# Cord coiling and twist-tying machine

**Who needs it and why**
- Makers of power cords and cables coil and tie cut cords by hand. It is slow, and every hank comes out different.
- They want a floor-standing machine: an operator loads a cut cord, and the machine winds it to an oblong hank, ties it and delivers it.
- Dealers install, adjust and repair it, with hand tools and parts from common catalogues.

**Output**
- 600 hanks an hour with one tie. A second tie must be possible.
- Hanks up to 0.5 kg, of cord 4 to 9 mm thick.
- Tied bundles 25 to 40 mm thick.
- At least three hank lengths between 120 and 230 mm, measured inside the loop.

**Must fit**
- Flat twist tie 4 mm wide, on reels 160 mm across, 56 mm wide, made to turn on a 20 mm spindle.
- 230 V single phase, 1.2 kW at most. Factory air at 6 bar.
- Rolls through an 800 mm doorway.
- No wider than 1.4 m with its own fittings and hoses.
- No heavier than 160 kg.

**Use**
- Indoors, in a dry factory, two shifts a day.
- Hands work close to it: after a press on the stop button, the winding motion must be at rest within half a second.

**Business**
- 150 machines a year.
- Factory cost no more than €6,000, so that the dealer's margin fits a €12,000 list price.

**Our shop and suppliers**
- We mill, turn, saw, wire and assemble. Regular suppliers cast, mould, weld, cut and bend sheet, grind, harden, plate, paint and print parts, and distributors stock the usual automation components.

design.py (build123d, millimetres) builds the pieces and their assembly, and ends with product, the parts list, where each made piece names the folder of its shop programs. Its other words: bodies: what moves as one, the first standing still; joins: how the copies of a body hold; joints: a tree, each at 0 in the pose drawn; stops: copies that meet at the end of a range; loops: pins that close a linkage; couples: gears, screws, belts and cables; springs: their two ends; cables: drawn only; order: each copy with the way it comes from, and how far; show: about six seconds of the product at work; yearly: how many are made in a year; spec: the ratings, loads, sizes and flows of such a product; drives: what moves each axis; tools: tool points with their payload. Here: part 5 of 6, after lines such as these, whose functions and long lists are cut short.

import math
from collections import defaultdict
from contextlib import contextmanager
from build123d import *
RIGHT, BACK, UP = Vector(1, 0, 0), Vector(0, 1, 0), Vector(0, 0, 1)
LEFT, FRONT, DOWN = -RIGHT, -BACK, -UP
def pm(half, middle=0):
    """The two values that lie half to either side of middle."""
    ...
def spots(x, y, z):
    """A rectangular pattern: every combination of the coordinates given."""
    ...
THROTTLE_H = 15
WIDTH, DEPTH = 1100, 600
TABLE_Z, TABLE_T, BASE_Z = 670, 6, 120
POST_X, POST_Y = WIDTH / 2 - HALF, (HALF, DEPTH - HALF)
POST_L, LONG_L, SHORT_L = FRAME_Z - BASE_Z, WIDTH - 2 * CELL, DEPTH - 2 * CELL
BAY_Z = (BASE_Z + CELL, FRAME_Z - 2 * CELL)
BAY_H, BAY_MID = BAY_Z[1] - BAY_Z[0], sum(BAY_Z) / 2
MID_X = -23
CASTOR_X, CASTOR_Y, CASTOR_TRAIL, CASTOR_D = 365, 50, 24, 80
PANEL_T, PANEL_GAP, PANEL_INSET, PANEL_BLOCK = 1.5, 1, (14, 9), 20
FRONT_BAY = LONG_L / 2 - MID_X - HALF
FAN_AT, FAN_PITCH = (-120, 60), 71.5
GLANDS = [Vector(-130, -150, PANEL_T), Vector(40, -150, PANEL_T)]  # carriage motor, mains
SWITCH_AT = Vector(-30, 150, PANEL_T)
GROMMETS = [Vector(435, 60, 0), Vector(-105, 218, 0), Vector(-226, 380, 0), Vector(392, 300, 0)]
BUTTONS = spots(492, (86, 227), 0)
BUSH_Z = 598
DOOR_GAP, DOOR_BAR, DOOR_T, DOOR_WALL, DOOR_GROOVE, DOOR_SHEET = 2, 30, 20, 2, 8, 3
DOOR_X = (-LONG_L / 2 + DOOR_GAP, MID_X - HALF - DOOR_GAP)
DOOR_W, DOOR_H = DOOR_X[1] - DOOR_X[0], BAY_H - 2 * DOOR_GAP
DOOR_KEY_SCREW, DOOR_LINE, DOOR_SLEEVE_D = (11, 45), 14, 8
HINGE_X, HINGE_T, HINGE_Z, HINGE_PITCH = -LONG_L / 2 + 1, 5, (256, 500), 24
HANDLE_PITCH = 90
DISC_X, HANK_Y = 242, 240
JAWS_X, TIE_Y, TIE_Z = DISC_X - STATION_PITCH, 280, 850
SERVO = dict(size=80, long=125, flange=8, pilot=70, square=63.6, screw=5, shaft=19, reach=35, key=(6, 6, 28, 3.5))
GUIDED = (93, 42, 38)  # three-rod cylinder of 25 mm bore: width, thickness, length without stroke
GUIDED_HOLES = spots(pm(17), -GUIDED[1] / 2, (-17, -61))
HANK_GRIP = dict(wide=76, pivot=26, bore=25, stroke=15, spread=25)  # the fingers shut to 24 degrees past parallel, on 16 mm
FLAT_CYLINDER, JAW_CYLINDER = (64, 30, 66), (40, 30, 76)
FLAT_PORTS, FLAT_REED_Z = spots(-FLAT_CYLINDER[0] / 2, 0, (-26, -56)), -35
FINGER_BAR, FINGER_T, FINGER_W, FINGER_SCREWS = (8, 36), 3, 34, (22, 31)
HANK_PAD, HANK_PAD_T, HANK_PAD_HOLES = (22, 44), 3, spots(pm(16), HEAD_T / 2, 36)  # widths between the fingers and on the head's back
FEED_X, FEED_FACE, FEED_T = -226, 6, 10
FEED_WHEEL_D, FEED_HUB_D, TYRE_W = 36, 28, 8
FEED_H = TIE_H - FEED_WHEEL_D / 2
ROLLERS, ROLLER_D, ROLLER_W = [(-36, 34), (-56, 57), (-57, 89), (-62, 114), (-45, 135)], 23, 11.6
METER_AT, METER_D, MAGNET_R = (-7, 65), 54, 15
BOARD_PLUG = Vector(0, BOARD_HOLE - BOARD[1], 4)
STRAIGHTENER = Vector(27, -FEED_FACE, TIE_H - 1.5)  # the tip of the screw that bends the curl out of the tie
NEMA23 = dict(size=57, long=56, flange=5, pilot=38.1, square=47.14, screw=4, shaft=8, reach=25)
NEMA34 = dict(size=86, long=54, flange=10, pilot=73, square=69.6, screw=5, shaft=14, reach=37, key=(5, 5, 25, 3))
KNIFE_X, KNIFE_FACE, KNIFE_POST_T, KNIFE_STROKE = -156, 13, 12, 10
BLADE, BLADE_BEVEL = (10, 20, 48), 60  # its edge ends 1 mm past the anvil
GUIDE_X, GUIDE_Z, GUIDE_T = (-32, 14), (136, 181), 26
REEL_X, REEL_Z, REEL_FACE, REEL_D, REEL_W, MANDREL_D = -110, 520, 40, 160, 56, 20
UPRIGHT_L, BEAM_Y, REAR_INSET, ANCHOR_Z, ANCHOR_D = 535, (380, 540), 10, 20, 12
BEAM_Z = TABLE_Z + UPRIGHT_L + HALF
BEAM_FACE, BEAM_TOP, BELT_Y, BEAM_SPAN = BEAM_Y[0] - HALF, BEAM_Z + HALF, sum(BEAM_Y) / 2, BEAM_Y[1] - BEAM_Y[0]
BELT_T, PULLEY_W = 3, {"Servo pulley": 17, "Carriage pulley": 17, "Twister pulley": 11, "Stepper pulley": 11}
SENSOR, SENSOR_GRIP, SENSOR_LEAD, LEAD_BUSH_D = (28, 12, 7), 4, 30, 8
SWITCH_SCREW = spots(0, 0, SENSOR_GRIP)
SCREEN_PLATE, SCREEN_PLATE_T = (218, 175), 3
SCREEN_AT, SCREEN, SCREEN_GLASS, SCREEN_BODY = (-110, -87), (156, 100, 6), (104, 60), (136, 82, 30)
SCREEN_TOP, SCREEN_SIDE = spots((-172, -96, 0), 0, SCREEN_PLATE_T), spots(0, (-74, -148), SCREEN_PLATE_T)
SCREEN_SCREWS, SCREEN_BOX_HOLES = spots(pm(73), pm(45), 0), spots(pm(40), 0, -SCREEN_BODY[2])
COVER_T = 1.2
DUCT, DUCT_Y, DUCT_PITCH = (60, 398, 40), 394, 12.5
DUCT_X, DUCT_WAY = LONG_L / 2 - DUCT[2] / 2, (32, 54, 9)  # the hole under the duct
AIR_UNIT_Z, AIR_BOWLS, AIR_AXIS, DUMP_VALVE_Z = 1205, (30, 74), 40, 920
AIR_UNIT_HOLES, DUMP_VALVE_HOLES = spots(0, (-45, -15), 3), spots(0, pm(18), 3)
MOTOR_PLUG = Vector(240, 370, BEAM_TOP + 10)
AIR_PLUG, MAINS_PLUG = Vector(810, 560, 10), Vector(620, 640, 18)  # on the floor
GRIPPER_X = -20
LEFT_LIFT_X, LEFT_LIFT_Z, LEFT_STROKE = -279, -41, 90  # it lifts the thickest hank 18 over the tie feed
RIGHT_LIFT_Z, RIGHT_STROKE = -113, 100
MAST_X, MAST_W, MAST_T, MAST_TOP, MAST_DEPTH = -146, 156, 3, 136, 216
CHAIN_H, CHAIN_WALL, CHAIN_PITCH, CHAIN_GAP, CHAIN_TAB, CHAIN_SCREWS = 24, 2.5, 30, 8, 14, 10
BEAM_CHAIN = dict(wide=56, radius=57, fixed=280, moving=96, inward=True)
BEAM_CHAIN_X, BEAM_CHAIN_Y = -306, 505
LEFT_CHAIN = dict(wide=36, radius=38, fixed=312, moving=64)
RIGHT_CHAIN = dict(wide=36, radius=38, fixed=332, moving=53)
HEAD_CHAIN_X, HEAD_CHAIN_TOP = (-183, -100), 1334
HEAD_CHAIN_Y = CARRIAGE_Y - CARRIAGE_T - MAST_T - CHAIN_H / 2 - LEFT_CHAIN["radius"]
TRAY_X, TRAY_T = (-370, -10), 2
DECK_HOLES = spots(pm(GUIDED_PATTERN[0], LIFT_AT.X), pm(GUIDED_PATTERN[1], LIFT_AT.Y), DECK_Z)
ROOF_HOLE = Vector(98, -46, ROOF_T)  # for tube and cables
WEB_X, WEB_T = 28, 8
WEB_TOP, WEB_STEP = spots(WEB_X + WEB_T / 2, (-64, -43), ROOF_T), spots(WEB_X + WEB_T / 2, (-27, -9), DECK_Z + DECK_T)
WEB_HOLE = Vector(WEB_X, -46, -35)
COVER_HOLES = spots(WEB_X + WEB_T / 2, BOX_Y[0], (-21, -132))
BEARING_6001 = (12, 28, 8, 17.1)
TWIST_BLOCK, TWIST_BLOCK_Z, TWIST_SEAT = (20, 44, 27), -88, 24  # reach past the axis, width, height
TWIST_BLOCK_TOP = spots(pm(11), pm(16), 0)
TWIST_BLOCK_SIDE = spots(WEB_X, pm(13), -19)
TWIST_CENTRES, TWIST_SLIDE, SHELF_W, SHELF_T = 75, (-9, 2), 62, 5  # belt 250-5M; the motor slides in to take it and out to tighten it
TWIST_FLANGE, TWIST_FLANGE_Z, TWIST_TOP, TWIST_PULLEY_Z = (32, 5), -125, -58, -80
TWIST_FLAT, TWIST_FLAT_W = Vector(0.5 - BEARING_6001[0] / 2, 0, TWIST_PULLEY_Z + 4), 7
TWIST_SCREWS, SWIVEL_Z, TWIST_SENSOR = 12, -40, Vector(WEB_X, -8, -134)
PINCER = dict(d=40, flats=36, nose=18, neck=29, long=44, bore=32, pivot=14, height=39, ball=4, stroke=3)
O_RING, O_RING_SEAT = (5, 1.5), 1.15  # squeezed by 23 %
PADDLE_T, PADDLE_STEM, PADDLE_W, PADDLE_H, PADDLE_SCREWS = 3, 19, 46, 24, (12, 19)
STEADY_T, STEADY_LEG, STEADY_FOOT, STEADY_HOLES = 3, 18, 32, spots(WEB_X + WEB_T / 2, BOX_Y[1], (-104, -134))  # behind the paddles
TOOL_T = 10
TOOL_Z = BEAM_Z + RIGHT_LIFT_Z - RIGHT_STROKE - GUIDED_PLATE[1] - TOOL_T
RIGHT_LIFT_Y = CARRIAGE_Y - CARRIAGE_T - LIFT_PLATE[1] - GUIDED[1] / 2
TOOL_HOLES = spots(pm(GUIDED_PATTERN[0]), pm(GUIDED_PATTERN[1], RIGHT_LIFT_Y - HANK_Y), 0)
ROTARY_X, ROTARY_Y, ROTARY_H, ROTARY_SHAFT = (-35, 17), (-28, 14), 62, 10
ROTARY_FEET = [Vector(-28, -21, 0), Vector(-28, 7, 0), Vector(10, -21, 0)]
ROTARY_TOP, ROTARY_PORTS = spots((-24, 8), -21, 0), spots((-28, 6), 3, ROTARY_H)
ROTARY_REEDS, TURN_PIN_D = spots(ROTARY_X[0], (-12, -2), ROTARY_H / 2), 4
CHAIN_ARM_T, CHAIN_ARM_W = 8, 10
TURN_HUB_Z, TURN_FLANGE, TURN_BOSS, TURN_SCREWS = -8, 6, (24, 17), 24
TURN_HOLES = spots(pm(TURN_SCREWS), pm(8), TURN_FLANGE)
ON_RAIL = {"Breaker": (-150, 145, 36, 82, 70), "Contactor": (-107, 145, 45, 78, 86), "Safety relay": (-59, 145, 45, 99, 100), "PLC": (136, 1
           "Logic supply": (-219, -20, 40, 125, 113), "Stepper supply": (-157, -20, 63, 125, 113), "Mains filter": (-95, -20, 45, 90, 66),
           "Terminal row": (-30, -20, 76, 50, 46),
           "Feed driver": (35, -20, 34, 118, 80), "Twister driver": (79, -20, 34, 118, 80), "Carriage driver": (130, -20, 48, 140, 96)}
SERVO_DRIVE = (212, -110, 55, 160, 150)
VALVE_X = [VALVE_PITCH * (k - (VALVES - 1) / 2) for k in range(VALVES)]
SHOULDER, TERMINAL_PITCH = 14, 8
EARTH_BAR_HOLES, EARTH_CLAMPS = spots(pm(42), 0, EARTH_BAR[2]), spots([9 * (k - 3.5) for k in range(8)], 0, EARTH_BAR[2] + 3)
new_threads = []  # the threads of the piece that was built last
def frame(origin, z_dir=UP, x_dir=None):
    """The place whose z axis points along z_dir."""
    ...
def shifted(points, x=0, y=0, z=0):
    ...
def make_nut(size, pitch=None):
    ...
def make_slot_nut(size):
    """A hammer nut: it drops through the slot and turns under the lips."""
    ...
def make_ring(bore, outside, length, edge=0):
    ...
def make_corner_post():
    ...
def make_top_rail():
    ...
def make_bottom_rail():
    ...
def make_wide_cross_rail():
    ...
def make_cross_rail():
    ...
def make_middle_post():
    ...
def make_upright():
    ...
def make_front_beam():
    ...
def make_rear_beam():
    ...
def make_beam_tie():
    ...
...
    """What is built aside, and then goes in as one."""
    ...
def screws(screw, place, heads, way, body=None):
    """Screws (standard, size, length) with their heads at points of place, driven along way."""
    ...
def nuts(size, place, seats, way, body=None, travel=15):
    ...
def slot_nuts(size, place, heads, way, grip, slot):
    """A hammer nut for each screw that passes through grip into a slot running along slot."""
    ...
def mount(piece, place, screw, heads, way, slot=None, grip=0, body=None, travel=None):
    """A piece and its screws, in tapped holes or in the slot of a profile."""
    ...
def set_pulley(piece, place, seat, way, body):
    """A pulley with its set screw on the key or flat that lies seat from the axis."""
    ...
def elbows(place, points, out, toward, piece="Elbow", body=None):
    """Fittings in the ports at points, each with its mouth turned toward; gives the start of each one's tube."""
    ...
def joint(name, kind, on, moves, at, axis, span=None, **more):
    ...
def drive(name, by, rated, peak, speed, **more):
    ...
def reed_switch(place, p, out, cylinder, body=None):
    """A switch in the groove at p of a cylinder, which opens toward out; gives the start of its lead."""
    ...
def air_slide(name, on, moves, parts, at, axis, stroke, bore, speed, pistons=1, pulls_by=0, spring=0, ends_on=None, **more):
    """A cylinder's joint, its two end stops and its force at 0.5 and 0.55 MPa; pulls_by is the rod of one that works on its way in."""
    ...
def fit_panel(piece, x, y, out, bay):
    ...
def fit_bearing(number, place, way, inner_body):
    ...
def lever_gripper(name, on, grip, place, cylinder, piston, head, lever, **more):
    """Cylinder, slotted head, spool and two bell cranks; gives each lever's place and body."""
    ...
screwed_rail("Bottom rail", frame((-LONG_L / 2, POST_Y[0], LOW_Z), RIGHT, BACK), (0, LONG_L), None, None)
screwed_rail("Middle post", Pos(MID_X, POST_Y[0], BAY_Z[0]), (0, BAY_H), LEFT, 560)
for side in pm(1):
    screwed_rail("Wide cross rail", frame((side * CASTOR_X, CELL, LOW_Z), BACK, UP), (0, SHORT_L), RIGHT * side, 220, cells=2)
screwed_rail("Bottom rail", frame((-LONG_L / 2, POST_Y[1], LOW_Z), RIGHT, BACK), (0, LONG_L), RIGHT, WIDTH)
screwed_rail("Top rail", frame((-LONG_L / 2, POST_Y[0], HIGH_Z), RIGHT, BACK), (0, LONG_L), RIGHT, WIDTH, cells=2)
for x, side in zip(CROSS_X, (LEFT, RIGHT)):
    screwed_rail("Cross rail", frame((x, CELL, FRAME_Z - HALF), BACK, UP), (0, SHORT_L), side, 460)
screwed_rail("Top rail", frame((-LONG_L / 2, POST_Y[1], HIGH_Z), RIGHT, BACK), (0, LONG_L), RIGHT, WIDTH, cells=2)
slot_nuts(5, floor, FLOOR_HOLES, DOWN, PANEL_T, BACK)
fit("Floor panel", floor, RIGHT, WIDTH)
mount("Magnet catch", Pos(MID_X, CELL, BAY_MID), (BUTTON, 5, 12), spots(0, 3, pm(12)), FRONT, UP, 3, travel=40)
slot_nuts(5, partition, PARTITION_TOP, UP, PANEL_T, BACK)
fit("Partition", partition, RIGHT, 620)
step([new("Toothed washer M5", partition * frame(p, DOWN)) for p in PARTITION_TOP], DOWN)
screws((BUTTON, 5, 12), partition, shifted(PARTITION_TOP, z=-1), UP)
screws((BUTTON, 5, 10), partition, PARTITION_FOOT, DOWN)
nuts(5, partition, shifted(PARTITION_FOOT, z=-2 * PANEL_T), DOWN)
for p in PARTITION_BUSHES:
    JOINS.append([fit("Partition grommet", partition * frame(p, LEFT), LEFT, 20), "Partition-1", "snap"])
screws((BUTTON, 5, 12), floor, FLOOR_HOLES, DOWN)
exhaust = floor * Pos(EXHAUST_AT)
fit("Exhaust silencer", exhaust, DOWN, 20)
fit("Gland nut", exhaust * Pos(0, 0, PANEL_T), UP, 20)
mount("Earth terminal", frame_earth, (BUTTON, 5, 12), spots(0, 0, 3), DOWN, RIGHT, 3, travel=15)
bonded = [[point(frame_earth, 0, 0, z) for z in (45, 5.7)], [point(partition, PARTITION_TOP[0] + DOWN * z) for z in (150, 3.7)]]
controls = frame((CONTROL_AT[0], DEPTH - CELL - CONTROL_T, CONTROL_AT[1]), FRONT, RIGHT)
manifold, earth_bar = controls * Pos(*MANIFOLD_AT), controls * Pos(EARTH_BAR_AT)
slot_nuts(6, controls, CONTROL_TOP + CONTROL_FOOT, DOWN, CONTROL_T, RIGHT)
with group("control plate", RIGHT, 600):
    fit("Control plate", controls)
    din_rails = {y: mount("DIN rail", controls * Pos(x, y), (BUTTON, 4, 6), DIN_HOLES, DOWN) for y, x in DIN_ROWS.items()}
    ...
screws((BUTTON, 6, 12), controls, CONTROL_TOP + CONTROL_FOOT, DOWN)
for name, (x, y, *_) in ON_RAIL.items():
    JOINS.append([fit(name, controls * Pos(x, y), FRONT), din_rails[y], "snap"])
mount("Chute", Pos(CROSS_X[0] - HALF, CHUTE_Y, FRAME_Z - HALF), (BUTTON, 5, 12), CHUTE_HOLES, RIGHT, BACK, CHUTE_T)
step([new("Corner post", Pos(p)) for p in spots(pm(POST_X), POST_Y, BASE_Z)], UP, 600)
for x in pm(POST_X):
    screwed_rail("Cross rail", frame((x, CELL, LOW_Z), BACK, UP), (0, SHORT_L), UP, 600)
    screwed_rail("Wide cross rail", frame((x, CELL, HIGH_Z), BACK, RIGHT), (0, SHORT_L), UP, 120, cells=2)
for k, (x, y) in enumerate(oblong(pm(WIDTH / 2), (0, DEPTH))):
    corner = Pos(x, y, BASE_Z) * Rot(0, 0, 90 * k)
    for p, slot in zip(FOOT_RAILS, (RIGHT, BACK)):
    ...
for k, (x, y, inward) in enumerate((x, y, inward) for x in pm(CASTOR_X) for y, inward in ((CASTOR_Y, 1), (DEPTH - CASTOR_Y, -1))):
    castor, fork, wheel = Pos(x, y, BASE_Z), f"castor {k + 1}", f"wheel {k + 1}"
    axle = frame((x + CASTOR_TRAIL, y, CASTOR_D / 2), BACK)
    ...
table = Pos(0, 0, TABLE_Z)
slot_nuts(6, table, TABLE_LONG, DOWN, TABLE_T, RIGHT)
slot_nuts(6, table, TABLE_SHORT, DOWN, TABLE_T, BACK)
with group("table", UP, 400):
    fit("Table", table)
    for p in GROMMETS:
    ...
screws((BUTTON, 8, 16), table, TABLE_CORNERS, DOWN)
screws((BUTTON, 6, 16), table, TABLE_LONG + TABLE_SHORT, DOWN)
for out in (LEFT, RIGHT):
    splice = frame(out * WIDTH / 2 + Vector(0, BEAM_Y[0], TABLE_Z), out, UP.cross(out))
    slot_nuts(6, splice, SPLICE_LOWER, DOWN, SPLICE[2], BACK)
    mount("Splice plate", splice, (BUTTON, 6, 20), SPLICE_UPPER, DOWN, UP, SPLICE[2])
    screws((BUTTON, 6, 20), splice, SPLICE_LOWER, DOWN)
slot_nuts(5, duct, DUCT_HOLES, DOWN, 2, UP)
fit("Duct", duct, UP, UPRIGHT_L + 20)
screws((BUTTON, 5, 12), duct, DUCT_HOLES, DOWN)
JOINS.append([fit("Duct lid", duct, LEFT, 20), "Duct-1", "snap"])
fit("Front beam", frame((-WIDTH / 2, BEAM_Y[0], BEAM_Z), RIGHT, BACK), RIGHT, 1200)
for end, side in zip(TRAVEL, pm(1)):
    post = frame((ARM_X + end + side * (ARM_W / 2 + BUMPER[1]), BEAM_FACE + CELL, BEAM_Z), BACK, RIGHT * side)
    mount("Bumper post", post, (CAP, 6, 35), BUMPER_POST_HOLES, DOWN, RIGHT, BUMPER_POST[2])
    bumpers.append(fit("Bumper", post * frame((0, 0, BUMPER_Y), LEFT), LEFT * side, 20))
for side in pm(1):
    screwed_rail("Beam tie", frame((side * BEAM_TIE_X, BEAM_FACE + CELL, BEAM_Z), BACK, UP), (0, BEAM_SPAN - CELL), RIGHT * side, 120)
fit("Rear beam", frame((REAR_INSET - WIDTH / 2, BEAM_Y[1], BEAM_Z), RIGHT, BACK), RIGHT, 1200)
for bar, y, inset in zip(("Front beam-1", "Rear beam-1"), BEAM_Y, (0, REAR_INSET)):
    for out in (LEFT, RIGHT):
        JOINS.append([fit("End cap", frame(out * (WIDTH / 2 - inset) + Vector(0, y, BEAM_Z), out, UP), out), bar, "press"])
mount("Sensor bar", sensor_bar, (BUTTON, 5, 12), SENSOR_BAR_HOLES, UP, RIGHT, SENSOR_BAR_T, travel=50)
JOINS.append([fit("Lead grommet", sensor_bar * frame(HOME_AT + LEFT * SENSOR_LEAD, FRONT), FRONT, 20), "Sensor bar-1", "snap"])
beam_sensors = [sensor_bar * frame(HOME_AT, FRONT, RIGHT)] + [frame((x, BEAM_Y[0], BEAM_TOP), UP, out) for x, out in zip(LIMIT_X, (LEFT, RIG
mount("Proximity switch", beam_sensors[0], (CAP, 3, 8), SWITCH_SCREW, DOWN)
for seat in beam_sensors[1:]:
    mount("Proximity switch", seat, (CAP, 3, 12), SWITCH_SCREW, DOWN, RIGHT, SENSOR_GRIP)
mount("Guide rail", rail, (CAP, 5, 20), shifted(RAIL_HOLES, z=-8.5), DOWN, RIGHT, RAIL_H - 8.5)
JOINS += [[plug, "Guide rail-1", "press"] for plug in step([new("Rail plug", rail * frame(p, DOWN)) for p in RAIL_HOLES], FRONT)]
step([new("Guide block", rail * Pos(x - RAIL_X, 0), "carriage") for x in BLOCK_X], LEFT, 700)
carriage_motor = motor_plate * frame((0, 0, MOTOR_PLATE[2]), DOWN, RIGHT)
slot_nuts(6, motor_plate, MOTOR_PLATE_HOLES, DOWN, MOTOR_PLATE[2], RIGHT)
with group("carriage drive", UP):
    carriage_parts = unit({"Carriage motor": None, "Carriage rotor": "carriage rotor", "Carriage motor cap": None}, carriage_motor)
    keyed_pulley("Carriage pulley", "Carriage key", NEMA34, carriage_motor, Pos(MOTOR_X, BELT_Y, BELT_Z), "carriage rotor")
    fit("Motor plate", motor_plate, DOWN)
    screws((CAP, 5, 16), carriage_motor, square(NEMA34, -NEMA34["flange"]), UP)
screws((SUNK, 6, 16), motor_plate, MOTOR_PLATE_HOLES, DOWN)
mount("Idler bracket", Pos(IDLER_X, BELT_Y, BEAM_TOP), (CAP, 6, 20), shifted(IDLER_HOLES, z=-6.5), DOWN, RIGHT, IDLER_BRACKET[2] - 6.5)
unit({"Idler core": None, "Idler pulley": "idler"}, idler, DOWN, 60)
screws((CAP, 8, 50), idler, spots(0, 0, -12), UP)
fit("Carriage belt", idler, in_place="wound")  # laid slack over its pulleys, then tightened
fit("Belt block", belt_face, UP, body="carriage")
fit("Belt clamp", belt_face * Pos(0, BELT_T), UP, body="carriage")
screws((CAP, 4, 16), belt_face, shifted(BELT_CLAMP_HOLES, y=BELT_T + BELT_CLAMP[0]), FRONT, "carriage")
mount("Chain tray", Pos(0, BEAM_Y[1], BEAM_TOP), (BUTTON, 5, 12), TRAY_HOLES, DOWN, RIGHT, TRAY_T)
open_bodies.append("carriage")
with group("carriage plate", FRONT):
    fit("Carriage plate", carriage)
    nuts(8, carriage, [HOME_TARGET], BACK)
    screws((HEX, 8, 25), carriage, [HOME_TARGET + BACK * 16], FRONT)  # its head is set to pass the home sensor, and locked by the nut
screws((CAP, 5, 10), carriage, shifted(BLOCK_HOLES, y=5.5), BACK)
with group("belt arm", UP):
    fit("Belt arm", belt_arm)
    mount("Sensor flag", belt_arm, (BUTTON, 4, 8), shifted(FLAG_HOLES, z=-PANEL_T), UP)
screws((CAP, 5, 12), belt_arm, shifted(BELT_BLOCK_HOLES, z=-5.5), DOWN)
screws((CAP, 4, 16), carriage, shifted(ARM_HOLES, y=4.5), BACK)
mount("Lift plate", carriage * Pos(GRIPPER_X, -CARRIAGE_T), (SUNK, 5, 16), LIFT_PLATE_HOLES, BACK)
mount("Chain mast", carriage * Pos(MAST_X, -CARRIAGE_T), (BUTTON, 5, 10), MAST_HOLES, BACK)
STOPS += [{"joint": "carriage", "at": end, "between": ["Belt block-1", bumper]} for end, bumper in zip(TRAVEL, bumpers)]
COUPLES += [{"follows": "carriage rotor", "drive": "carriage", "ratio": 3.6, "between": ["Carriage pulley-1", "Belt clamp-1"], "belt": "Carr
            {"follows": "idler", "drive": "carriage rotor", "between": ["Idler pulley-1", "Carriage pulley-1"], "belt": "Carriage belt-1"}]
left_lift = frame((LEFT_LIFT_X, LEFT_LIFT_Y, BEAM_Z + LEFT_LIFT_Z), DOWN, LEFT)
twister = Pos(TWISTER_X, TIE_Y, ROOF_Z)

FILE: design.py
with group("left head", FRONT, body="left head"):
    left_parts = step([new("Left lift body", left_lift, "carriage"), new("Left lift rods", left_lift * Pos(0, 0, LEFT_STROKE))])
    mount("Head deck", twister, (CAP, 6, 16), DECK_HOLES, UP)
    with group("twister", DOWN):
        shelf = twister * Pos(0, 0, TWIST_BLOCK_Z)
        fit("Twister block", shelf)
        fit_bearing(6001, shelf * Pos(0, 0, -TWIST_SEAT), UP, "twister")
        fit("Twister spacer", shelf * Pos(0, 0, BEARING_6001[2] - TWIST_SEAT), UP)
        fit("Twister collar", shelf * Pos(0, 0, BEARING_6001[2] - TWIST_SEAT), UP, body="twister")
        fit_bearing(6001, shelf * Pos(0, 0, -BEARING_6001[2]), UP, "twister")
        fit("Head web", twister, RIGHT)
        screws((CAP, 4, 16), shelf, shifted(TWIST_BLOCK_SIDE, WEB_T), LEFT)
        twist_sensor = twister * frame(TWIST_SENSOR, LEFT, BACK)
        mount("Proximity switch", twist_sensor, (CAP, 3, 8), SWITCH_SCREW, DOWN)
        fit("Motor shelf", shelf, RIGHT)
        screws((CAP, 4, 12), shelf, shifted(TWIST_BLOCK_TOP, z=SHELF_T), DOWN)
        pincer = twister * frame((0, 0, TWIST_FLANGE_Z), DOWN, BACK)
        paddles = {f"paddle {k + 1}": pincer * Rot(0, 0, 180 * k) * Pos(PINCER["pivot"], 0, PINCER["height"]) for k in (0, 1)}
        with group("pincer", DOWN, body="twister"):
            pincer_parts = step([new("Pincer body", pincer), new("Pincer piston", pincer, "pincer rod"), *[new("Pincer lever", seat, body) for body, seat in paddles.items()]])
            for body, seat in paddles.items():
                with group(body, heading(seat, RIGHT), body=body):
                    blade = fit("Paddle", seat)
                    JOINS.append([fit("Grip pad", seat, heading(seat, LEFT)), blade, "glue"])
                screws((CAP, 3, 8), seat, spots(3 + PADDLE_T, 0, PADDLE_SCREWS), LEFT, body)
            fit("O ring", twister * Pos(0, 0, TWIST_FLANGE_Z + O_RING_SEAT / 2), UP)
            mount("Twister shaft", twister, (CAP, 3, 10), spots(0, pm(TWIST_SCREWS), TWIST_FLANGE_Z + TWIST_FLANGE[1]), DOWN)
        twist_motor = shelf * frame((TWIST_CENTRES, 0, 0), UP, FRONT)
        twist_parts = unit({"Stepper case": None, "Stepper rotor": "twister rotor"}, twist_motor, DOWN)
        step([new("Nut bar", shelf * Pos(TWIST_CENTRES, y, SHELF_T)) for y in pm(NEMA23["square"] / 2)], UP)
        screws((CAP, 4, 16), twist_motor, square(NEMA23, -NEMA23["flange"]), UP)
        fit("Twister collar", shelf, UP, body="twister")
        twist_belt = twister * Pos(0, 0, TWIST_PULLEY_Z + 9 + PULLEY_W["Twister pulley"] / 2)
        set_pulley("Twister pulley", twist_belt * frame((0, 0, 0), DOWN, LEFT), -TWIST_FLAT.X, UP, "twister")
        set_pulley("Stepper pulley", twist_belt * frame((TWIST_CENTRES, 0, 0), DOWN, FRONT), NEMA23["shaft"] / 2 - 0.5, UP, "twister rotor")
        fit("Twister belt", twist_belt, in_place="wound")  # laid slack over its pulleys, then tightened
        swivel = twister * Pos(0, 0, TWIST_TOP)
        unit({"Swivel case": None, "Swivel rotor": "twister"}, swivel, UP)
        screws((CAP, 4, 16), twister, spots(WEB_X + WEB_T, 0, SWIVEL_Z), LEFT)
    screws((SUNK, 4, 16), twister, WEB_STEP, DOWN)
    mount("Head roof", twister, (SUNK, 4, 16), WEB_TOP, DOWN)
    mount("Hank steady", twister, (BUTTON, 4, 10), shifted(STEADY_HOLES, y=STEADY_T), FRONT)
    mount("Head cover", twister, (BUTTON, 4, 8), COVER_HOLES, BACK)
air_slide("left lift", "carriage", "left head", left_parts, left_lift.position, UP, LEFT_STROKE, 25, 300, pulls_by=12)
joint("twister", "hinge", "left head", "twister", point(shelf, 0, 0, -TWIST_SEAT / 2), UP)
joint("twister rotor", "hinge", "left head", "twister rotor", twist_motor.position, UP)
COUPLES.append({"follows": "twister rotor", "drive": "twister", "between": ["Stepper pulley-1", "Twister pulley-1"], "belt": "Twister belt-1"})
drive("twister", twist_parts, 0.9, 1.2, 2880)
air_slide("pincer", "twister", "pincer rod", pincer_parts[:2], point(pincer, 0, 0, 24), DOWN, PINCER["stroke"], PINCER["bore"], 20, pulls_by=6, spring=25)
for body, seat in paddles.items():
    joint(body, "hinge", "twister", body, seat.position, heading(seat, BACK))
    LOOPS.append({"type": "slot", "between": ["pincer rod", body], "at": list(point(seat, ball_at(PINCER["pivot"] - PINCER["ball"], -PINCER["stroke"]))),
                  "axis": list(RIGHT), "along": list(BACK)})

# ---- Right head: the rotary actuator turns the gripper, and with it the hank, for a second tie 80 mm from the first
right_lift = frame((GRIPPER_X, RIGHT_LIFT_Y, BEAM_Z + RIGHT_LIFT_Z), DOWN, LEFT)
tool = Pos(GRIPPER_X, HANK_Y, TOOL_Z)
rotary = tool * Pos(0, 0, TOOL_T)
gripper = tool * frame((0, 0, TURN_HUB_Z - FLAT_CYLINDER[2]), DOWN, LEFT)
with group("right head", UP, body="right head"):
    right_parts = step([new("Right lift body", right_lift, "carriage"), new("Right lift rods", right_lift * Pos(0, 0, RIGHT_STROKE))])
    air_slide("right lift", "carriage", "right head", right_parts, right_lift.position, UP, RIGHT_STROKE, 25, 300, pulls_by=12)
    mount("Tool plate", tool, (CAP, 6, 20), TOOL_HOLES, UP)
    rotary_parts = unit({"Rotary case": None, "Rotary shaft": "gripper"}, rotary, UP)
    screws((SUNK, 4, 20), tool, ROTARY_FEET, UP)
    mount("Chain arm", rotary * Pos(0, 0, ROTARY_H), (SUNK, 4, 16), shifted(ROTARY_TOP, z=CHAIN_ARM_T), DOWN)
    step([new("Turn throttle", rotary * Pos(p)) for p in ROTARY_PORTS], UP)  # set to 0.4 s a swing, which leaves the cushions 0.06 J
    turn_reeds = [reed_switch(rotary, p, LEFT, rotary_parts[0]) for p in ROTARY_REEDS]
    joint("hank turn", "hinge", "right head", "gripper", point(tool, 0, 0, 20), UP, (-180, 0), after={"right lift": RIGHT_STROKE})
    drive("hank turn", rotary_parts, 1.5, 1.65, 450)
    with group("gripper", DOWN, body="gripper"):
        for body, seat in lever_gripper("fingers", "gripper", HANK_GRIP, gripper, "Finger cylinder", "Finger piston", "Wide head", "Finger lever").items():
            mount("Finger", seat, (BUTTON, 4, 10), spots(FINGER_BAR[0] / 2 + FINGER_T, 0, FINGER_SCREWS), LEFT, body=body)
        mount("Hank pad", gripper, (BUTTON, 4, 10), shifted(HANK_PAD_HOLES, y=HANK_PAD_T), FRONT)
        gripper_air = elbows(gripper, FLAT_PORTS, LEFT, [FRONT, FRONT], "Small elbow")
        finger_reed = reed_switch(gripper, (FLAT_CYLINDER[0] / 2, 0, FLAT_REED_Z), RIGHT, "Finger cylinder-1")
        mount("Turn hub", tool * Pos(0, 0, TURN_HUB_Z), (SUNK, 4, 12), TURN_HOLES, DOWN)
    JOINS.append([fit("Turn pin", tool * frame((-TURN_BOSS[0] / 2, 0, TOOL_T / 2), RIGHT), RIGHT, 40, "gripper"), "Turn hub-1", "press"])
lift_air, lift_reeds = [], []
for lift, body, stroke, toward in ((left_lift, left_parts[0], LEFT_STROKE, [RIGHT, DOWN]), (right_lift, right_parts[0], RIGHT_STROKE, [LEFT, (-1, 0, -1)])):
    screws((CAP, 5, 45), lift, shifted(GUIDED_HOLES, y=5), BACK)
    lift_air += elbows(lift, guided_ports(stroke), FRONT, toward, "Flow control")
    lift_reeds += [reed_switch(lift, (x, -GUIDED[1] / 2, z), FRONT, body) for x, z in ((6, -22), (-6, -22 - stroke))]
open_bodies.pop()

# ---- Energy chains
beam_chain = frame((BEAM_CHAIN_X, BEAM_CHAIN_Y, BEAM_TOP + TRAY_T + CHAIN_H / 2 + BEAM_CHAIN["radius"]), FRONT, RIGHT)
step([new("Beam chain run", beam_chain), new("Beam chain loop", beam_chain, "carriage")], in_place="threaded")
for end, y, sheet, body in ((BEAM_CHAIN["fixed"], -BEAM_CHAIN["radius"], TRAY_T, "frame"), (BEAM_CHAIN["moving"], BEAM_CHAIN["radius"], MAST_T, "carriage")):
    tab = spots(end + CHAIN_TAB / 2, y - CHAIN_H / 2, pm(CHAIN_SCREWS))
    screws((BUTTON, 4, 10), beam_chain, shifted(tab, y=CHAIN_WALL), FRONT, body)
    nuts(4, beam_chain, shifted(tab, y=-sheet), FRONT, body, 70)
head_chains = []
for piece, size, x, head in zip(("Left chain", "Right chain"), (LEFT_CHAIN, RIGHT_CHAIN), HEAD_CHAIN_X, ("left head", "right head")):
    place, outer = frame((x, HEAD_CHAIN_Y, HEAD_CHAIN_TOP - size["fixed"]), RIGHT, UP), size["radius"] + CHAIN_H / 2
    head_chains.append(place)
    step([new(f"{piece} run", place, "carriage"), new(f"{piece} loop", place, head)], in_place="threaded")
    tab = spots(size["fixed"] + CHAIN_TAB / 2, -outer, pm(CHAIN_SCREWS))
    screws((BUTTON, 4, 10), place, shifted(tab, y=CHAIN_WALL), FRONT, "carriage")
    nuts(4, place, shifted(tab, y=-MAST_T), FRONT, "carriage")
    tab = spots(size["moving"] + CHAIN_TAB / 2, outer, pm(CHAIN_SCREWS))
    screws((BUTTON, 4, 16), place, shifted(tab, y=CHAIN_ARM_W), FRONT, head)
    nuts(4, place, shifted(tab, y=-CHAIN_WALL), FRONT, head)

# ---- Screen and air supply on the right upright
screen_plate = frame((POST_X, BEAM_FACE, BEAM_Z), FRONT, RIGHT)
screen = screen_plate * Pos(*SCREEN_AT, SCREEN_PLATE_T)
slot_nuts(6, screen_plate, SCREEN_TOP, DOWN, SCREEN_PLATE_T, RIGHT)
slot_nuts(6, screen_plate, SCREEN_SIDE, DOWN, SCREEN_PLATE_T, UP)
with group("screen", FRONT):
    fit("Screen plate", screen_plate)
    unit({"Touch screen": None, "Screen glass": None}, screen, FRONT)
    screws((SUNK, 3, 6), screen, shifted(SCREEN_SCREWS, z=-SCREEN_PLATE_T), UP)
    mount("Screen box", screen, (BUTTON, 4, 8), shifted(SCREEN_BOX_HOLES, z=-COVER_T), UP)
screws((BUTTON, 6, 12), screen_plate, SCREEN_TOP + SCREEN_SIDE, DOWN)
air_unit = frame((WIDTH / 2, BEAM_Y[0], AIR_UNIT_Z), RIGHT, BACK)
slot_nuts(5, air_unit, AIR_UNIT_HOLES, DOWN, 3, UP)
step([new("Air unit", air_unit), new("Air knob", air_unit * frame((AIR_BOWLS[0], 32, AIR_AXIS), BACK)), new("Air gauge", air_unit * Pos(AIR_BOWLS[0], 0, AIR_AXIS + 20))], RIGHT)
screws((BUTTON, 5, 12), air_unit, AIR_UNIT_HOLES, DOWN)
dump_valve = frame((WIDTH / 2, BEAM_Y[0], DUMP_VALVE_Z), RIGHT, BACK)
mount("Dump valve", dump_valve, (BUTTON, 5, 12), DUMP_VALVE_HOLES, DOWN, UP, 3)
fit("Motor plug", frame(MOTOR_PLUG, RIGHT), UP)
fit("Air coupling", frame(AIR_PLUG, BACK), UP)
fit("Mains plug", frame(MAINS_PLUG, BACK, RIGHT), UP)

# ---- Panels, bin and door
fit_panel("Front panel", LONG_L / 2 - FRONT_BAY / 2, POST_Y[0], FRONT, FRONT_BAY)
fit_panel("Rear panel", 0, POST_Y[1], BACK, LONG_L)
fit_panel("Left panel", -POST_X, DEPTH / 2, LEFT, SHORT_L)
right_panel = fit_panel("Right panel", POST_X, DEPTH / 2, RIGHT, SHORT_L)
JOINS.append([fit("Bin", Pos(-CASTOR_X, DEPTH / 2 - 10, BAY_Z[0] + PANEL_T), path=[[0, 0, 6], [0, -DEPTH, 0]]), "Floor panel-1", "rests"])
door = Pos(sum(DOOR_X) / 2, 0, BAY_MID)
hinges = [Pos(HINGE_X, -HINGE_T, z) for z in HINGE_Z]
post_screws, door_screws = (spots(x - HINGE_X, 0, pm(HINGE_PITCH / 2)) for x in (-POST_X, DOOR_X[0] + DOOR_LINE))
for hinge in hinges:
    slot_nuts(5, hinge, post_screws, BACK, HINGE_T, UP)
with group("door", FRONT, body="door"):
    sides = [door * Rot(0, 90 * k, 0) * Pos(-(DOOR_W, DOOR_H)[k % 2] / 2, 0) for k in range(4)]
    corners = [side * Pos(0, 0, -(DOOR_H, DOOR_W)[k % 2] / 2) for k, side in enumerate(sides)]
    for piece, stile, keys in (("Hinge stile", sides[0], corners[:2]), ("Handle stile", sides[2], corners[:1:-1])):
        with group(piece, RIGHT):
            fit(piece, stile)
            for corner, way in zip(keys, (DOWN, UP)):
                fit("Corner key", corner, way)
        if piece == "Hinge stile":
            step([new("Door rail", side) for side in sides[1::2]], RIGHT)
            fit("Door sheet", door * frame((0, DOOR_WALL + 0.2, 0), BACK, RIGHT), RIGHT)
    for corner in corners:
        screws((BUTTON, 4, 10), corner, [Vector(a, DOOR_T, b) for a, b in (DOOR_KEY_SCREW, DOOR_KEY_SCREW[::-1])], FRONT)
    handle = Pos(DOOR_X[1] - DOOR_LINE, 0, BAY_MID)
    bolts = [point(hinge, p + BACK * HINGE_T) for hinge in hinges for p in door_screws] + [point(handle, 0, 0, z) for z in pm(HANDLE_PITCH / 2)]
    step([new("Door sleeve", frame(p + BACK * DOOR_WALL, BACK)) for p in bolts], BACK)
    fit("Handle", handle, FRONT)
    mount("Strike plate", handle * Pos(0, DOOR_T), (BUTTON, 5, 30), spots(0, PANEL_T, pm(HANDLE_PITCH / 2)), FRONT)
    for hinge in hinges:
        unit({"Post leaf": "frame", "Door leaf": None}, hinge, FRONT)
        screws((SUNK, 5, 30), hinge, door_screws, BACK)
        nuts(5, hinge, shifted(door_screws, y=HINGE_T + DOOR_T), BACK)
for hinge in hinges:
    screws((SUNK, 5, 16), hinge, post_screws, BACK)
joint("door", "hinge", "frame", "door", hinges[0].position, DOWN, (0, 180), holds_by="hand")  # shut, the magnet catch holds it
STOPS += [{"joint": "door", "at": 0, "between": ["Strike plate-1", "Magnet catch-1"]}, {"joint": "door", "at": 180, "between": ["Door leaf-1", "Post leaf-1"]}]


# ======== Tubes and cables

BLUE, WRAPPED, SHEATH, LEAD, EARTH = "#1f7ad6 plastic", "#8fbbe3 plastic", "black rubber", "#c9c9c4 plastic", "#7fb530 plastic"
LOOM_TO_PLC, DUCT_TO_ROW = [(360, 440, 455), (360, 440, 540)], (390, 365, 400)
LEAD_D = 2.5  # a sensor's sheathed lead, with all its cores
free_inputs = [TERMINAL_PITCH * k for k in range(-10, 11)]


def cable(d, finish, *way, bend=60):
    """A tube or cable through corners, each rounded as far as its legs allow; a body's name holds for the corners after it."""
    body, corners = "frame", []
    for item in way:
        if isinstance(item, str):
            body = item
        else:
            corners.append((body, Vector(item)))
    legs = [b[1] - a[1] for a, b in zip(corners, corners[1:])]
    ways = [leg.normalized() for leg in legs]
    needs = [0, *(math.tan(math.radians(a.get_angle(b)) / 2) for a, b in zip(ways, ways[1:])), 0]
    radii = [(leg.length - 1) / max(a + b, 1e-6) for leg, a, b in zip(legs, needs, needs[1:])]
    through = [[*corners[0], ways[0]]]
    for k, (body, corner) in enumerate(corners[1:-1]):
        reach = max(needs[k + 1] * min(bend, radii[k], radii[k + 1]), 0.3)
        through += [[body, corner - ways[k] * reach, ways[k]], [body, corner + ways[k + 1] * reach, ways[k + 1]]]
    CABLES.append({"d": d, "finish": finish, "through": [*through, [*corners[-1], ways[-1]]]})


def valve(number, port):
    """The last corners of a tube that ends in a port of the manifold."""
    return [point(manifold, VALVE_X[number], 18 * port - 9, z) for z in (120, 62)]


def terminal(name, row, x=0, lane=175):
    """The last corners of a cable that ends on the upper (1) or lower (-1) terminals of a control unit."""
    u, v, _, high, deep = ON_RAIL.get(name, SERVO_DRIVE)
    return [point(controls, u + x, v + row * (high - SHOULDER) / 2, z) for z in (lane, deep - SHOULDER)]


def plc_input(lane):
    """The last corners of a lead that takes the PLC's next free input."""
    return terminal("PLC", 1, free_inputs.pop(), lane)


def down_through(grommet, place, above=35, below=90, out=7):
    """The corners above and below one of six places in a grommet; the leads lie inside the ring of tubes."""
    middle = GROMMETS[grommet] + Vector(out, 0, TABLE_Z).rotate(Axis.Z, 60 * place)
    return [middle + UP * above, middle + DOWN * TABLE_T / 2, middle + DOWN * below]


def down_and_across(grommet, place, above=35, out=7):
    """From above a grommet in the left bay, past the reel and through the partition."""
    top, middle, _ = down_through(grommet, place, above, out=out)
    return [top, middle, *spots((middle.X, MID_X, MID_X + 70), middle.Y, BUSH_Z + middle.X - GROMMETS[grommet].X)]


# Air: shop supply, filter-regulator, dump valve, manifold, and its exhaust out through the floor
air_in, air_out = (point(air_unit, x, 0, AIR_AXIS) for x in (AIR_BOWLS[0] - 36, AIR_BOWLS[1] + 36))
cable(8, BLUE, air_in, air_in + FRONT * 45, (600, 335, 1080), (568, 335, 800), (660, 380, 640), (AIR_PLUG.X, 420, 300), (AIR_PLUG.X, 440, AIR_PLUG.Z), AIR_PLUG, bend=400)
cable(8, BLUE, air_out, air_out + BACK * 45, (678, 490, 1150), (668, 430, 1000), point(dump_valve, 31, -8, 75), point(dump_valve, 31, -8, 44), bend=200)
cable(8, BLUE, point(dump_valve, 31, -26, 22), point(dump_valve, 31, -75, 22), (690, 411, 750), (690, 330, 900), (580, 300, 745), *down_through(3, 0, 40),
      point(manifold, 190, 0, 130), point(manifold, 190, 0, 12), point(manifold, 136, 0, 12), bend=150)
vent = point(manifold, -136, 0, 12)
cable(8, BLUE, vent, (exhaust.position.X, vent.Y, vent.Z), (exhaust.position.X, exhaust.position.Y, vent.Z), point(exhaust, 0, 0, 12))

# Air to the stations on the table
for k, (start, lead) in enumerate(zip(knife_air, (60, 42))):
    cable(6, BLUE, *start, *down_and_across(1, 2 + k, lead), (60, 260, 260 + 12 * k), *valve(0, k))
for k, (start, lead) in enumerate(zip(jaw_air, (32, 22))):
    cable(6, BLUE, *start, *down_and_across(1, -k, lead), (75, 260, 260 + 12 * k), *valve(1, k))
cable(6, BLUE, *union_air, (160, HANK_Y, 300), *valve(2, 0))
cable(4, BLUE, "disc", *spindle_air, (release_air[0].X, spindle_air[1].Y, release_air[0].Z), release_air[0])
for k, start in enumerate(guide_lift_air):
    cable(6, BLUE, start[0], start[1] * 2 - start[0], (440 + 6 * k, 120, 727 - 19 * k), *down_through(0, 1 + k, 57 - 19 * k), *valve(8, k))
for k, start in enumerate(slide_air):
    cable(6, WRAPPED, "guide", start[0], start[0] + RIGHT * 106, "frame", (500, 56 - 14 * k, 780), *down_through(0, 4 + k, 55), *valve(9, k))
for k, start in enumerate(tail_air):
    cable(6, BLUE, "tail clamp", *start, (455 + 16 * k, 85, 800), "frame", *down_through(0, 3 * (1 - k), 70), *valve(10, k))

# Reed switches on the table: guide slide in, guide lift down, tail clamp open, blade down, jaws shut and jaws open
cable(LEAD_D, LEAD, "guide", slide_reed[0], slide_reed[0] + RIGHT * 90, "frame", (486, 40, 760), *down_through(0, 4, 40, 70, 2), *plc_input(125))
cable(LEAD_D, LEAD, *guide_lift_reed, *down_through(0, 2, 16, 70, 2), *plc_input(125))
cable(LEAD_D, LEAD, "tail clamp", *tail_reed, tail_reed[1] + RIGHT * 45, "frame", *down_through(0, 0, 60, 70, 2), *plc_input(125))
for k, start in enumerate(station_reeds):
    cable(LEAD_D, LEAD, *start, *down_and_across(1, (3, 5, 1)[k], 36, 2), (120, 450 - 3 * k, 610), (300, 450 - 3 * k, 610), *plc_input(105 + 3 * k))

HEAD_CHAINS, HEADS = (LEFT_CHAIN, RIGHT_CHAIN), ("left head", "right head")
loom_feet = [Vector(420, y, 420) for y in (DUCT_Y, DUCT_Y + 17)]
loom_ends = [point(place, size["fixed"] + CHAIN_TAB, -size["radius"], 0) for place, size in zip(head_chains, HEAD_CHAINS)]
for k, (foot, end) in enumerate(zip(loom_feet, loom_ends)):
    across, r, x, under_beam = 9 - 18 * k, BEAM_CHAIN["radius"], DUCT_X, BEAM_Z + 8 - 17 * k
    cable(16, WRAPPED, foot, (x + 8, foot.Y, foot.Z), (x + 8, foot.Y, 570), (x, foot.Y, 630), (x, foot.Y + 2.5, 1085), (x, foot.Y + 30, 1150), (430, BEAM_CHAIN_Y, under_beam - 20),
          (370, BEAM_CHAIN_Y, under_beam), (75, BEAM_CHAIN_Y, under_beam), point(beam_chain, 318, -r, across), point(beam_chain, BEAM_CHAIN["fixed"], -r, across),
          "carriage", point(beam_chain, -r - 5, -r, across), point(beam_chain, -r - 5, r, across), point(beam_chain, 130, r, across),
          (-145 + 12 * k, 430, 1420), (end.X, end.Y, 1420), end)
for number, port, k, d in ((3, 0, 0, 6), (3, 1, 0, 6), (4, 0, 0, 4), (5, 0, 1, 6), (5, 1, 1, 6), (6, 0, 1, 4), (6, 1, 1, 4), (7, 0, 1, 4), (7, 1, 1, 4)):
    cable(d, BLUE, loom_feet[k], loom_feet[k] + LEFT * 40, *valve(number, port))
for foot, leads in zip(loom_feet, (3, 5)):
    for _ in range(leads):
        cable(LEAD_D, LEAD, foot, foot + LEFT * 40, *LOOM_TO_PLC, *plc_input(104))


def into_chain(k, across, out):
    """The first corners of a line that leaves a loom for its own lane in the hanging chain."""
    size = HEAD_CHAINS[k]
    return ["carriage", loom_ends[k], *(point(head_chains[k], size["fixed"] - down, lane * out - size["radius"], lane * across) for down, lane in ((0, 0), (28, 1), (36, 1)))]


def out_of_chain(k, link, across, out):
    """A line that leaves the hanging chain between two crossbars."""
    size = HEAD_CHAINS[k]
    along = straight_links(size["fixed"], 0)[-1 - link][0]
    return [*into_chain(k, across, out), *(point(head_chains[k], along + x, y - size["radius"], across) for x, y in ((CHAIN_H / 2 + 1.5 - out, out), (0, out), (0, 38)))]


def round_chain(k, across, out=0):
    """A line that follows the hanging chain to its end on the head."""
    size = HEAD_CHAINS[k]
    r = size["radius"] - out
    return [*into_chain(k, across, out), HEADS[k], *(point(head_chains[k], x, y, across) for x, y in ((-r - 4, -r), (-r - 4, r), (size["moving"], r)))]


# Both lifts
for (mouth, lead), sag, k, link, across in zip(lift_air, (1195, 1212, 1120, 1198), (0, 0, 1, 1), (3, 2, 4, 2), (3.2, -3.2, -3.2, 3.2)):
    way = out_of_chain(k, link, across, -6)
    cable(6, BLUE, *way, (way[-1].X, way[-1].Y, sag), lead if lead.Z < sag + 10 else mouth + (lead - mouth) * (mouth.Z - sag) / (mouth.Z - lead.Z), mouth)
for number, (switch, lead) in enumerate(lift_reeds):
    way = out_of_chain(number // 2, 3, pm(7.6)[number % 2], 2)
    sag = min(lead.Z, way[-1].Z - 40)
    cable(LEAD_D, LEAD, *way, (way[-1].X, way[-1].Y, sag), ((way[-1].X + 2 * lead.X) / 3, lead.Y - 6, sag), lead, switch)

# Right head
for k, port in enumerate(ROTARY_PORTS):
    mouth, way = point(rotary, port + UP * THROTTLE_H), round_chain(1, 11 - 22 * k, 5)
    cable(4, BLUE, *way, way[-1] + UP * (40 + 7 * k), (mouth.X, mouth.Y, way[-1].Z + 40 + 7 * k), mouth)
for k, start in enumerate(gripper_air):
    way = round_chain(1, 22 * k - 11, 0.5)
    cable(4, BLUE, *way, way[-1] + UP * 36, (4, 224 + 7 * k, way[-1].Z + 24), (58 - 14 * k, 205, 1000), "gripper", (56 - 8 * k, 196, start[1].Z), start[1] + FRONT * 6, start[0])
for k, (body, (switch, lead)) in enumerate(zip(("right head", "right head", "gripper"), (*turn_reeds, finger_reed))):
    way = round_chain(1, (-12, -9, 11)[k], -3.5)
    x, y, z = lead.X - 3 * k, 229 + 5 * k, way[-1].Z + 26
    cable(LEAD_D, LEAD, *way, (way[-1].X, way[-1].Y, z), (x, y, z), (x, y, z - 30), body, (x, lead.Y, lead.Z), switch)

# Left head
hole, passage = point(twister, ROOF_HOLE), point(twister, WEB_HOLE)
for d, finish, across, shift, inside in (
        (4, BLUE, 0, Vector(0, 4, 0), [Vector(hole.X, passage.Y + 3, passage.Z), point(swivel, 0, WEB_HOLE.Y + 3, 23), point(swivel, 0, -18, 23)]),
        (4, SHEATH, -6, Vector(3, -2, 0), [(hole.X + 3, hole.Y - 8, 1000), point(twist_motor, 56, 0, -47), point(twist_motor, 34.5, 0, -47)]),
        (LEAD_D, LEAD, 6, Vector(-3, -2, 0), [Vector(hole.X - 3, passage.Y - 3, passage.Z), passage + Vector(0, -3, 0), passage + Vector(-16, -3, 0),
                                              point(twist_sensor, -34, 0, 3), point(twist_sensor, -SENSOR[0] / 2, 0, 3)])):
    way = round_chain(0, across)
    cable(d, finish, *way, way[-1] + UP * 27, Vector(hole.X, hole.Y, way[-1].Z + 27) + shift, hole + shift + DOWN * 2, *inside)

# The tie, from the reel round dancer, meter wheel and rollers to the blade; it is flat and 4 mm wide
meter_x, meter_z = FEED_X + METER_AT[0], TABLE_Z + METER_AT[1]
tie_wraps = [(Vector(dancer_seat.position.X, 0, dancer_seat.position.Z), ROLLER_D, (-15, -90, -180), -1), (Vector(meter_x, 0, meter_z), METER_D, (0, 60, 120, 190), 1),
             *((Vector(FEED_X + x, 0, TABLE_Z + z), ROLLER_D, angles, -1) for (x, z), angles in zip(ROLLERS, ((10, -60, -130), (-130, -175), (), (185, 140), (125,)))),
             (Vector(FEED_X, 0, TABLE_Z + FEED_H), FEED_WHEEL_D + 3, (125, 90), -1)]
tie = [["frame", point(reel, Vector(15 - REEL_D / 2, -REEL_FACE, 0)), DOWN]]
for centre, d, angles, sense in tie_wraps:
    tie += [["frame", centre + Vector(d / 2 - 1, TIE_Y, 0).rotate(Axis.Y, -angle), (UP * sense).rotate(Axis.Y, -angle)] for angle in angles]
tie += [["frame", p, RIGHT] for p in (point(feed, STRAIGHTENER + DOWN * 0.4), *spots((KNIFE_X + GUIDE_X[0], KNIFE_X - BLADE[0] / 2), TIE_Y, TIE_Z - 0.5))]
CABLES.append({"d": 0.8, "finish": BLACK, "through": tie})

# Supply rails
#   230 V, 10 A: plug, main switch, breaker, filter; from there to the 24 V supply, and through the contactor to servo drive and 48 V supply.
#   Earth lands on the earth bar; each from a clamp of its own, wires bond control plate, table, frame, partition and the three panels round the mains.
#   48 V, 7.5 A: stepper supply to the three drivers.   24 V, 5 A: logic supply to PLC, safety relay and the terminals for screen, fan, sensors and valves.
# Loads
#   Disc servo, 4.8 A and 14 A peak: servo drive, power and encoder cables.   Carriage stepper, 4 A: 6 A driver, black cable down the right side.
#   Feed and twister steppers, 2.8 A: 4.2 A drivers, by the rear grommet and by the left loom.
#   Valves: PLC outputs.   Screen: RS-485 to the PLC.   Reed switches, home and limit sensors, tie sensor and start button: one PLC input each.
#   Pincer and post release turn endlessly, so they have no switch and are timed.
#   Stop button, stop category 1: the safety relay at once drops the dump valve and the servo's quick-stop input, and the drive brakes the disc
#   into its resistor in 0.1 s; after 0.5 s the delayed contacts drop the contactor.
mains_gland = [point(right_panel, GLANDS[1] + UP * z) for z in (70, -50)]
switch_in, switch_out = ([point(right_panel, SWITCH_AT + Vector(0, y, z)) for z in (-85, -48)] for y in pm(4))
cable(8, SHEATH, MAINS_PLUG, MAINS_PLUG + FRONT * 120, *mains_gland, (440, 300, 400), *switch_in)
mains_clamp, plate_clamp, *bond_clamps = ([point(earth_bar, p + UP * z) for z in (0, 36)] for p in EARTH_CLAMPS)
cable(3, EARTH, *mains_clamp, (470, 370, 385), mains_gland[1])
cable(3, EARTH, *plate_clamp, *plate_earth)
for clamp, end in zip(bond_clamps, bonded):
    behind = end[0].Y > controls.position.Y
    cable(3, EARTH, *clamp, *(spots(LONG_L / 2 - 5, (clamp[1].Y, end[0].Y), clamp[1].Z) if behind else [(440, 440, 450), (400, 300, 430)]), *end, bend=9)
cable(6, SHEATH, *switch_out[::-1], (330, 300, 420), (100, 330, 420), *terminal("Breaker", 1, lane=150))

for d, finish, lane, a, b in (
        (5, SHEATH, 135, ("Breaker", -1, 0), ("Mains filter", 1, -8)), (5, SHEATH, 110, ("Mains filter", 1, 8), ("Contactor", -1, -8)),
        (4, SHEATH, 135, ("Mains filter", -1, 0), ("Logic supply", -1, 0)),
        (4, SHEATH, 150, ("Contactor", 1, -8), ("Stepper supply", 1, -16)), (3, "red plastic", 126, ("Logic supply", 1, -8), ("Terminal row", -1, -24)),
        (3, "red plastic", 98, ("Terminal row", 1, -8), ("PLC", -1, -64)), (3, "red plastic", 108, ("Terminal row", 1, -16), ("Safety relay", 1, 8)),
        (3, LEAD, 112, ("Safety relay", -1, -8), ("Contactor", -1, 16)), (3, LEAD, 112, ("Safety relay", -1, 16), ("PLC", -1, -80)),
        (4, "red plastic", 125, ("Stepper supply", -1, 16), ("Feed driver", -1, -4)), (4, "red plastic", 135, ("Stepper supply", -1, 0), ("Twister driver", -1, -4)),
        (4, "red plastic", 145, ("Stepper supply", -1, -16), ("Carriage driver", -1, -4)), (3, LEAD, 100, ("PLC", -1, -48), ("Feed driver", 1, -4)),
        (3, LEAD, 100, ("PLC", -1, -40), ("Twister driver", 1, -4)), (3, LEAD, 110, ("PLC", -1, -8), ("Carriage driver", 1, -4)),
        (4, LEAD, 185, ("PLC", -1, 80), ("Servo drive", 1, 4))):
    cable(d, finish, *terminal(*a, lane)[::-1], *terminal(*b, lane), bend=20)
cable(5, SHEATH, *terminal("Contactor", 1, 8, 112)[::-1], point(controls, -90, 140, 112), point(controls, 160, 90, 112), *terminal("Servo drive", 1, -12), bend=20)
cable(3, LEAD, *terminal("Safety relay", -1, 8, 122)[::-1], point(controls, 165, 70, 122), *terminal("Servo drive", 1, 20), bend=20)
cable(6, LEAD, *terminal("PLC", -1, -32, 110)[::-1], point(manifold, VALVE_X[-1], 50, 110), point(manifold, VALVE_X[-1], 50, 56), bend=20)
for d, y, x in ((7, -4, -12), (6, 4, 4)):
    socket = [point(servo, SERVO["size"] / 2 + out, y, 9 - SERVO["long"]) for out in (6, 45)]
    cable(d, SHEATH, *socket, (370, 345 + 2 * y, 380), *terminal("Servo drive", -1, x, 200))
cable(5, SHEATH, point(feed_motor, 34.5, 0, -47), point(feed_motor, 75, 0, -47), *down_and_across(2, 0, 30), (70, 380, 340), *terminal("Feed driver", -1, 4))
cable(4, SHEATH, loom_feet[0], loom_feet[0] + LEFT * 40, *terminal("Twister driver", -1, 4))
socket = point(carriage_motor, NEMA34["size"] / 2 + 6, 0, 9 - NEMA34["long"])
cable(7, "#b7ad98 plastic", socket, socket + RIGHT * 30, (246, 400, socket.Z), (212, 402, 1286), (175, 406, 1262), (130, 406, 1258),
      (130, MOTOR_PLUG.Y - 10, 1258), MOTOR_PLUG + LEFT * 30, MOTOR_PLUG)
cable(7, SHEATH, MOTOR_PLUG + RIGHT * 34, MOTOR_PLUG + RIGHT * 65, (400, 438, BEAM_TOP + 4), (585, 438, BEAM_TOP + 4), (635, 438, BEAM_TOP + 4),
      (635, 438, 1100), (635, 300, 700), (618, 190, 420), *[point(right_panel, GLANDS[0] + UP * z) for z in (55, 24, -10, -50)],
      (380, 300, 300), *terminal("Carriage driver", -1, 12), bend=300)
cable(4, "#c9a79c plastic", point(board, BOARD_PLUG), point(board, BOARD_PLUG + FRONT * 15), (-190, 240, TABLE_Z + 8), *down_and_across(1, 4, 22), (120, 456, 610),
      (300, 456, 610), *plc_input(100))
cable(LEAD_D, LEAD, *(point(disc_sensor, x, y, 4) for x, y in ((-SENSOR[0] / 2, 0), (-SENSOR_LEAD, 0), (-SENSOR_LEAD, 80))), *plc_input(120))
for p, end in zip(BUTTONS, ([(150, 60, 480), *terminal("Safety relay", 1, -8, 140)], plc_input(150))):
    cable(4, LEAD, point(table, p + DOWN * 48), point(table, p + DOWN * 190), *end)
cable(5, LEAD, point(screen, 60, -SCREEN_BODY[1] / 2, -17), (480, 374, 590), DUCT_TO_ROW, *terminal("Terminal row", 1, 8, 120))
cable(4, LEAD, point(screen, 65, -SCREEN_BODY[1] / 2, -13), (485, 370, 585), *terminal("PLC", -1, 64, 150))
cable(4, LEAD, point(dump_valve, 31, 50, 19), point(dump_valve, 31, 100, 19), (560, 450, 1130), (499, 440, 1130), (503, 404, 1092), (498, 380, 1060), (498, 376, 1020), (498, 376, 600),
      DUCT_TO_ROW, (181, 365, 400), *terminal("Safety relay", -1, 0, 150))
for k, finish in enumerate(("red plastic", BLACK)):
    cable(1.6, finish, *[point(right_panel, FAN_AT[0] + x, FAN_AT[1] + 2 * k, -12) for x in (40, 70)], (400, 340, 380 + 2 * k), *terminal("Terminal row", -1, 24 + 8 * k, 120))
for k, seat in enumerate(beam_sensors):
    start, lead = (point(seat, x, 0, 4) for x in (-SENSOR[0] / 2, -SENSOR_LEAD))
    dip = [lead + BACK * 7, (lead.X, 406, lead.Z), (lead.X + 30, 406, BEAM_Z - 17)] if k == 0 else [(lead.X + 16, 408, lead.Z), (lead.X + 30, 403, BEAM_Z - 17)]
    cable(LEAD_D, LEAD, start, lead, *dip, (430, 403, BEAM_Z - 17), (478, 402, 1100), (486 + 3 * k, 380, 1055), (486 + 3 * k, 378, 595), *plc_input(125))


def copies(piece, shape):
    """Every copy of a piece in its place; the threads that were just cut in it go into the list of pieces."""
    if new_threads and "material" in PIECES[piece]:
        PIECES[piece]["threads"] = new_threads.copy()
    new_threads.clear()
    return [place * shape for place in PLACES[piece]]


if __name__ == "__main__":
    assembly = Compound(children=[
        *copies("Bottom rail", make_bottom_rail()),  # Bottom rail
        *copies("Middle post", make_middle_post()),  # Middle post
        *copies("Wide cross rail", make_wide_cross_rail()),  # Wide cross rail
        *copies("Top rail", make_top_rail()),  # Top rail
        *copies("Cross rail", make_cross_rail()),  # Cross rail
        *copies("Floor panel", make_floor_panel()),  # Floor panel
        *copies("Partition", make_partition()),  # Partition
        *copies("Control plate", make_control_plate()),  # Control plate
        *copies("Chute", make_chute()),  # Chute
        *copies("Corner post", make_corner_post()),  # Corner post
        *copies("Foot plate", make_foot_plate()),  # Foot plate
        *copies("Table", make_table()),  # Table
        *copies("Spindle housing", make_spindle_housing()),  # Spindle housing
        *copies("Outer spacer", make_outer_spacer()),  # Outer spacer
        *copies("Inner spacer", make_inner_spacer()),  # Inner spacer
        *copies("Bearing cap", make_bearing_cap()),  # Bearing cap
        *copies("Spindle", make_spindle()),  # Spindle
        *copies("Pulley spacer", make_pulley_spacer()),  # Pulley spacer
        *copies("Disc hub", make_disc_hub()),  # Disc hub
        *copies("Winding disc", make_winding_disc()),  # Winding disc
        *copies("Post slider", make_post_slider()),  # Post slider
        *copies("Balance weight", make_balance_weight()),  # Balance weight
        *copies("Fixed post", make_fixed_post()),  # Fixed post
        *copies("Sliding post", make_sliding_post()),  # Sliding post
        *copies("Cord cleat", make_cord_cleat()),  # Cord cleat
        *copies("Servo pillar", make_servo_pillar()),  # Servo pillar
        *copies("Servo plate", make_servo_plate()),  # Servo plate
        *copies("Union stay", make_union_stay()),  # Union stay
        *copies("Feed plate", make_feed_plate()),  # Feed plate
        *copies("Feed foot", make_feed_foot()),  # Feed foot
        *copies("Feed hub", make_feed_hub()),  # Feed hub
        *copies("Tie channel", make_tie_channel()),  # Tie channel
        *copies("Pinch spring", make_pinch_spring()),  # Pinch spring
        *copies("Pinch lever", make_pinch_lever()),  # Pinch lever
        *copies("Tie roller", make_tie_roller()),  # Tie roller
        *copies("Meter wheel", make_meter_wheel()),  # Meter wheel
        *copies("Meter axle", make_meter_axle()),  # Meter axle
        *copies("Sensor board", make_sensor_board()),  # Sensor board
        *copies("Knife post", make_knife_post()),  # Knife post
        *copies("Blade", make_blade()),  # Blade
        *copies("Knife guide", make_knife_guide()),  # Knife guide
        *copies("Anvil", make_anvil()),  # Anvil
        *copies("Wide head", make_wide_head()),  # Wide head
        *copies("Jaw head", make_jaw_head()),  # Jaw head
        *copies("Spool", make_spool()),  # Spool
        *copies("Tie jaw", make_tie_jaw()),  # Tie jaw
        *copies("Hank rest", make_hank_rest()),  # Hank rest
        *copies("Cord rest", make_cord_rest()),  # Cord rest
        *copies("Guide post", make_guide_post()),  # Guide post
        *copies("Slide bracket", make_slide_bracket()),  # Slide bracket
        *copies("Clamp adapter", make_clamp_adapter()),  # Clamp adapter
        *copies("Narrow head", make_narrow_head()),  # Narrow head
        *copies("Tail lever", make_tail_lever()),  # Tail lever
        *copies("Tail tip", make_tail_tip()),  # Tail tip
        *copies("Reel plate", make_reel_plate()),  # Reel plate
        *copies("Mandrel", make_mandrel()),  # Mandrel
        *copies("Dancer arm", make_dancer_arm()),  # Dancer arm
        *copies("Dancer stud", make_dancer_stud()),  # Dancer stud
        *copies("Brake pin", make_brake_pin()),  # Brake pin
        *copies("Upright", make_upright()),  # Upright
        *copies("Splice plate", make_splice_plate()),  # Splice plate
        *copies("Front beam", make_front_beam()),  # Front beam
        *copies("Bumper post", make_bumper_post()),  # Bumper post
        *copies("Beam tie", make_beam_tie()),  # Beam tie
        *copies("Rear beam", make_rear_beam()),  # Rear beam
        *copies("Sensor bar", make_sensor_bar()),  # Sensor bar
        *copies("Motor plate", make_motor_plate()),  # Motor plate
        *copies("Idler bracket", make_idler_bracket()),  # Idler bracket
        *copies("Belt block", make_belt_block()),  # Belt block
        *copies("Belt clamp", make_belt_clamp()),  # Belt clamp
        *copies("Chain tray", make_chain_tray()),  # Chain tray
        *copies("Carriage plate", make_carriage_plate()),  # Carriage plate
        *copies("Belt arm", make_belt_arm()),  # Belt arm
        *copies("Sensor flag", make_sensor_flag()),  # Sensor flag
        *copies("Lift plate", make_lift_plate()),  # Lift plate
        *copies("Chain mast", make_chain_mast()),  # Chain mast
        *copies("Head roof", make_head_roof()),  # Head roof
        *copies("Head deck", make_head_deck()),  # Head deck
        *copies("Hank steady", make_hank_steady()),  # Hank steady
        *copies("Nut bar", make_nut_bar()),  # Nut bar
        *copies("Twister block", make_twister_block()),  # Twister block
        *copies("Twister spacer", make_twister_spacer()),  # Twister spacer
        *copies("Twister collar", make_twister_collar()),  # Twister collar
        *copies("Head web", make_head_web()),  # Head web
        *copies("Motor shelf", make_motor_shelf()),  # Motor shelf
        *copies("Paddle", make_paddle()),  # Paddle
        *copies("Twister shaft", make_twister_shaft()),  # Twister shaft
        *copies("Head cover", make_head_cover()),  # Head cover
        *copies("Tool plate", make_tool_plate()),  # Tool plate
        *copies("Chain arm", make_chain_arm()),  # Chain arm
        *copies("Finger lever", make_finger_lever()),  # Finger lever
        *copies("Finger", make_finger()),  # Finger
        *copies("Hank pad", make_hank_pad()),  # Hank pad
        *copies("Turn hub", make_turn_hub()),  # Turn hub
        *copies("Screen plate", make_screen_plate()),  # Screen plate
        *copies("Screen box", make_screen_box()),  # Screen box
        *copies("Front panel", make_front_panel()),  # Front panel
        *copies("Rear panel", make_rear_panel()),  # Rear panel
        *copies("Left panel", make_left_panel()),  # Left panel
        *copies("Right panel", make_right_panel()),  # Right panel
        *copies("Hinge stile", make_hinge_stile()),  # Hinge stile
        *copies("Door rail", make_door_rail()),  # Door rail
        *copies("Door sheet", make_door_sheet()),  # Door sheet
        *copies("Handle stile", make_handle_stile()),  # Handle stile
        *copies("Strike plate", make_strike_plate()),  # Strike plate
        *copies("Slot nut M5", make_slot_nut(5)),  # Slot nut M5
        *copies("Magnet catch", make_magnet_catch()),  # Magnet catch
        *copies("Toothed washer M5", make_ring(5.3, 10, 1)),  # Toothed washer M5
        *copies("Nut M5", make_nut(5)),  # Nut M5
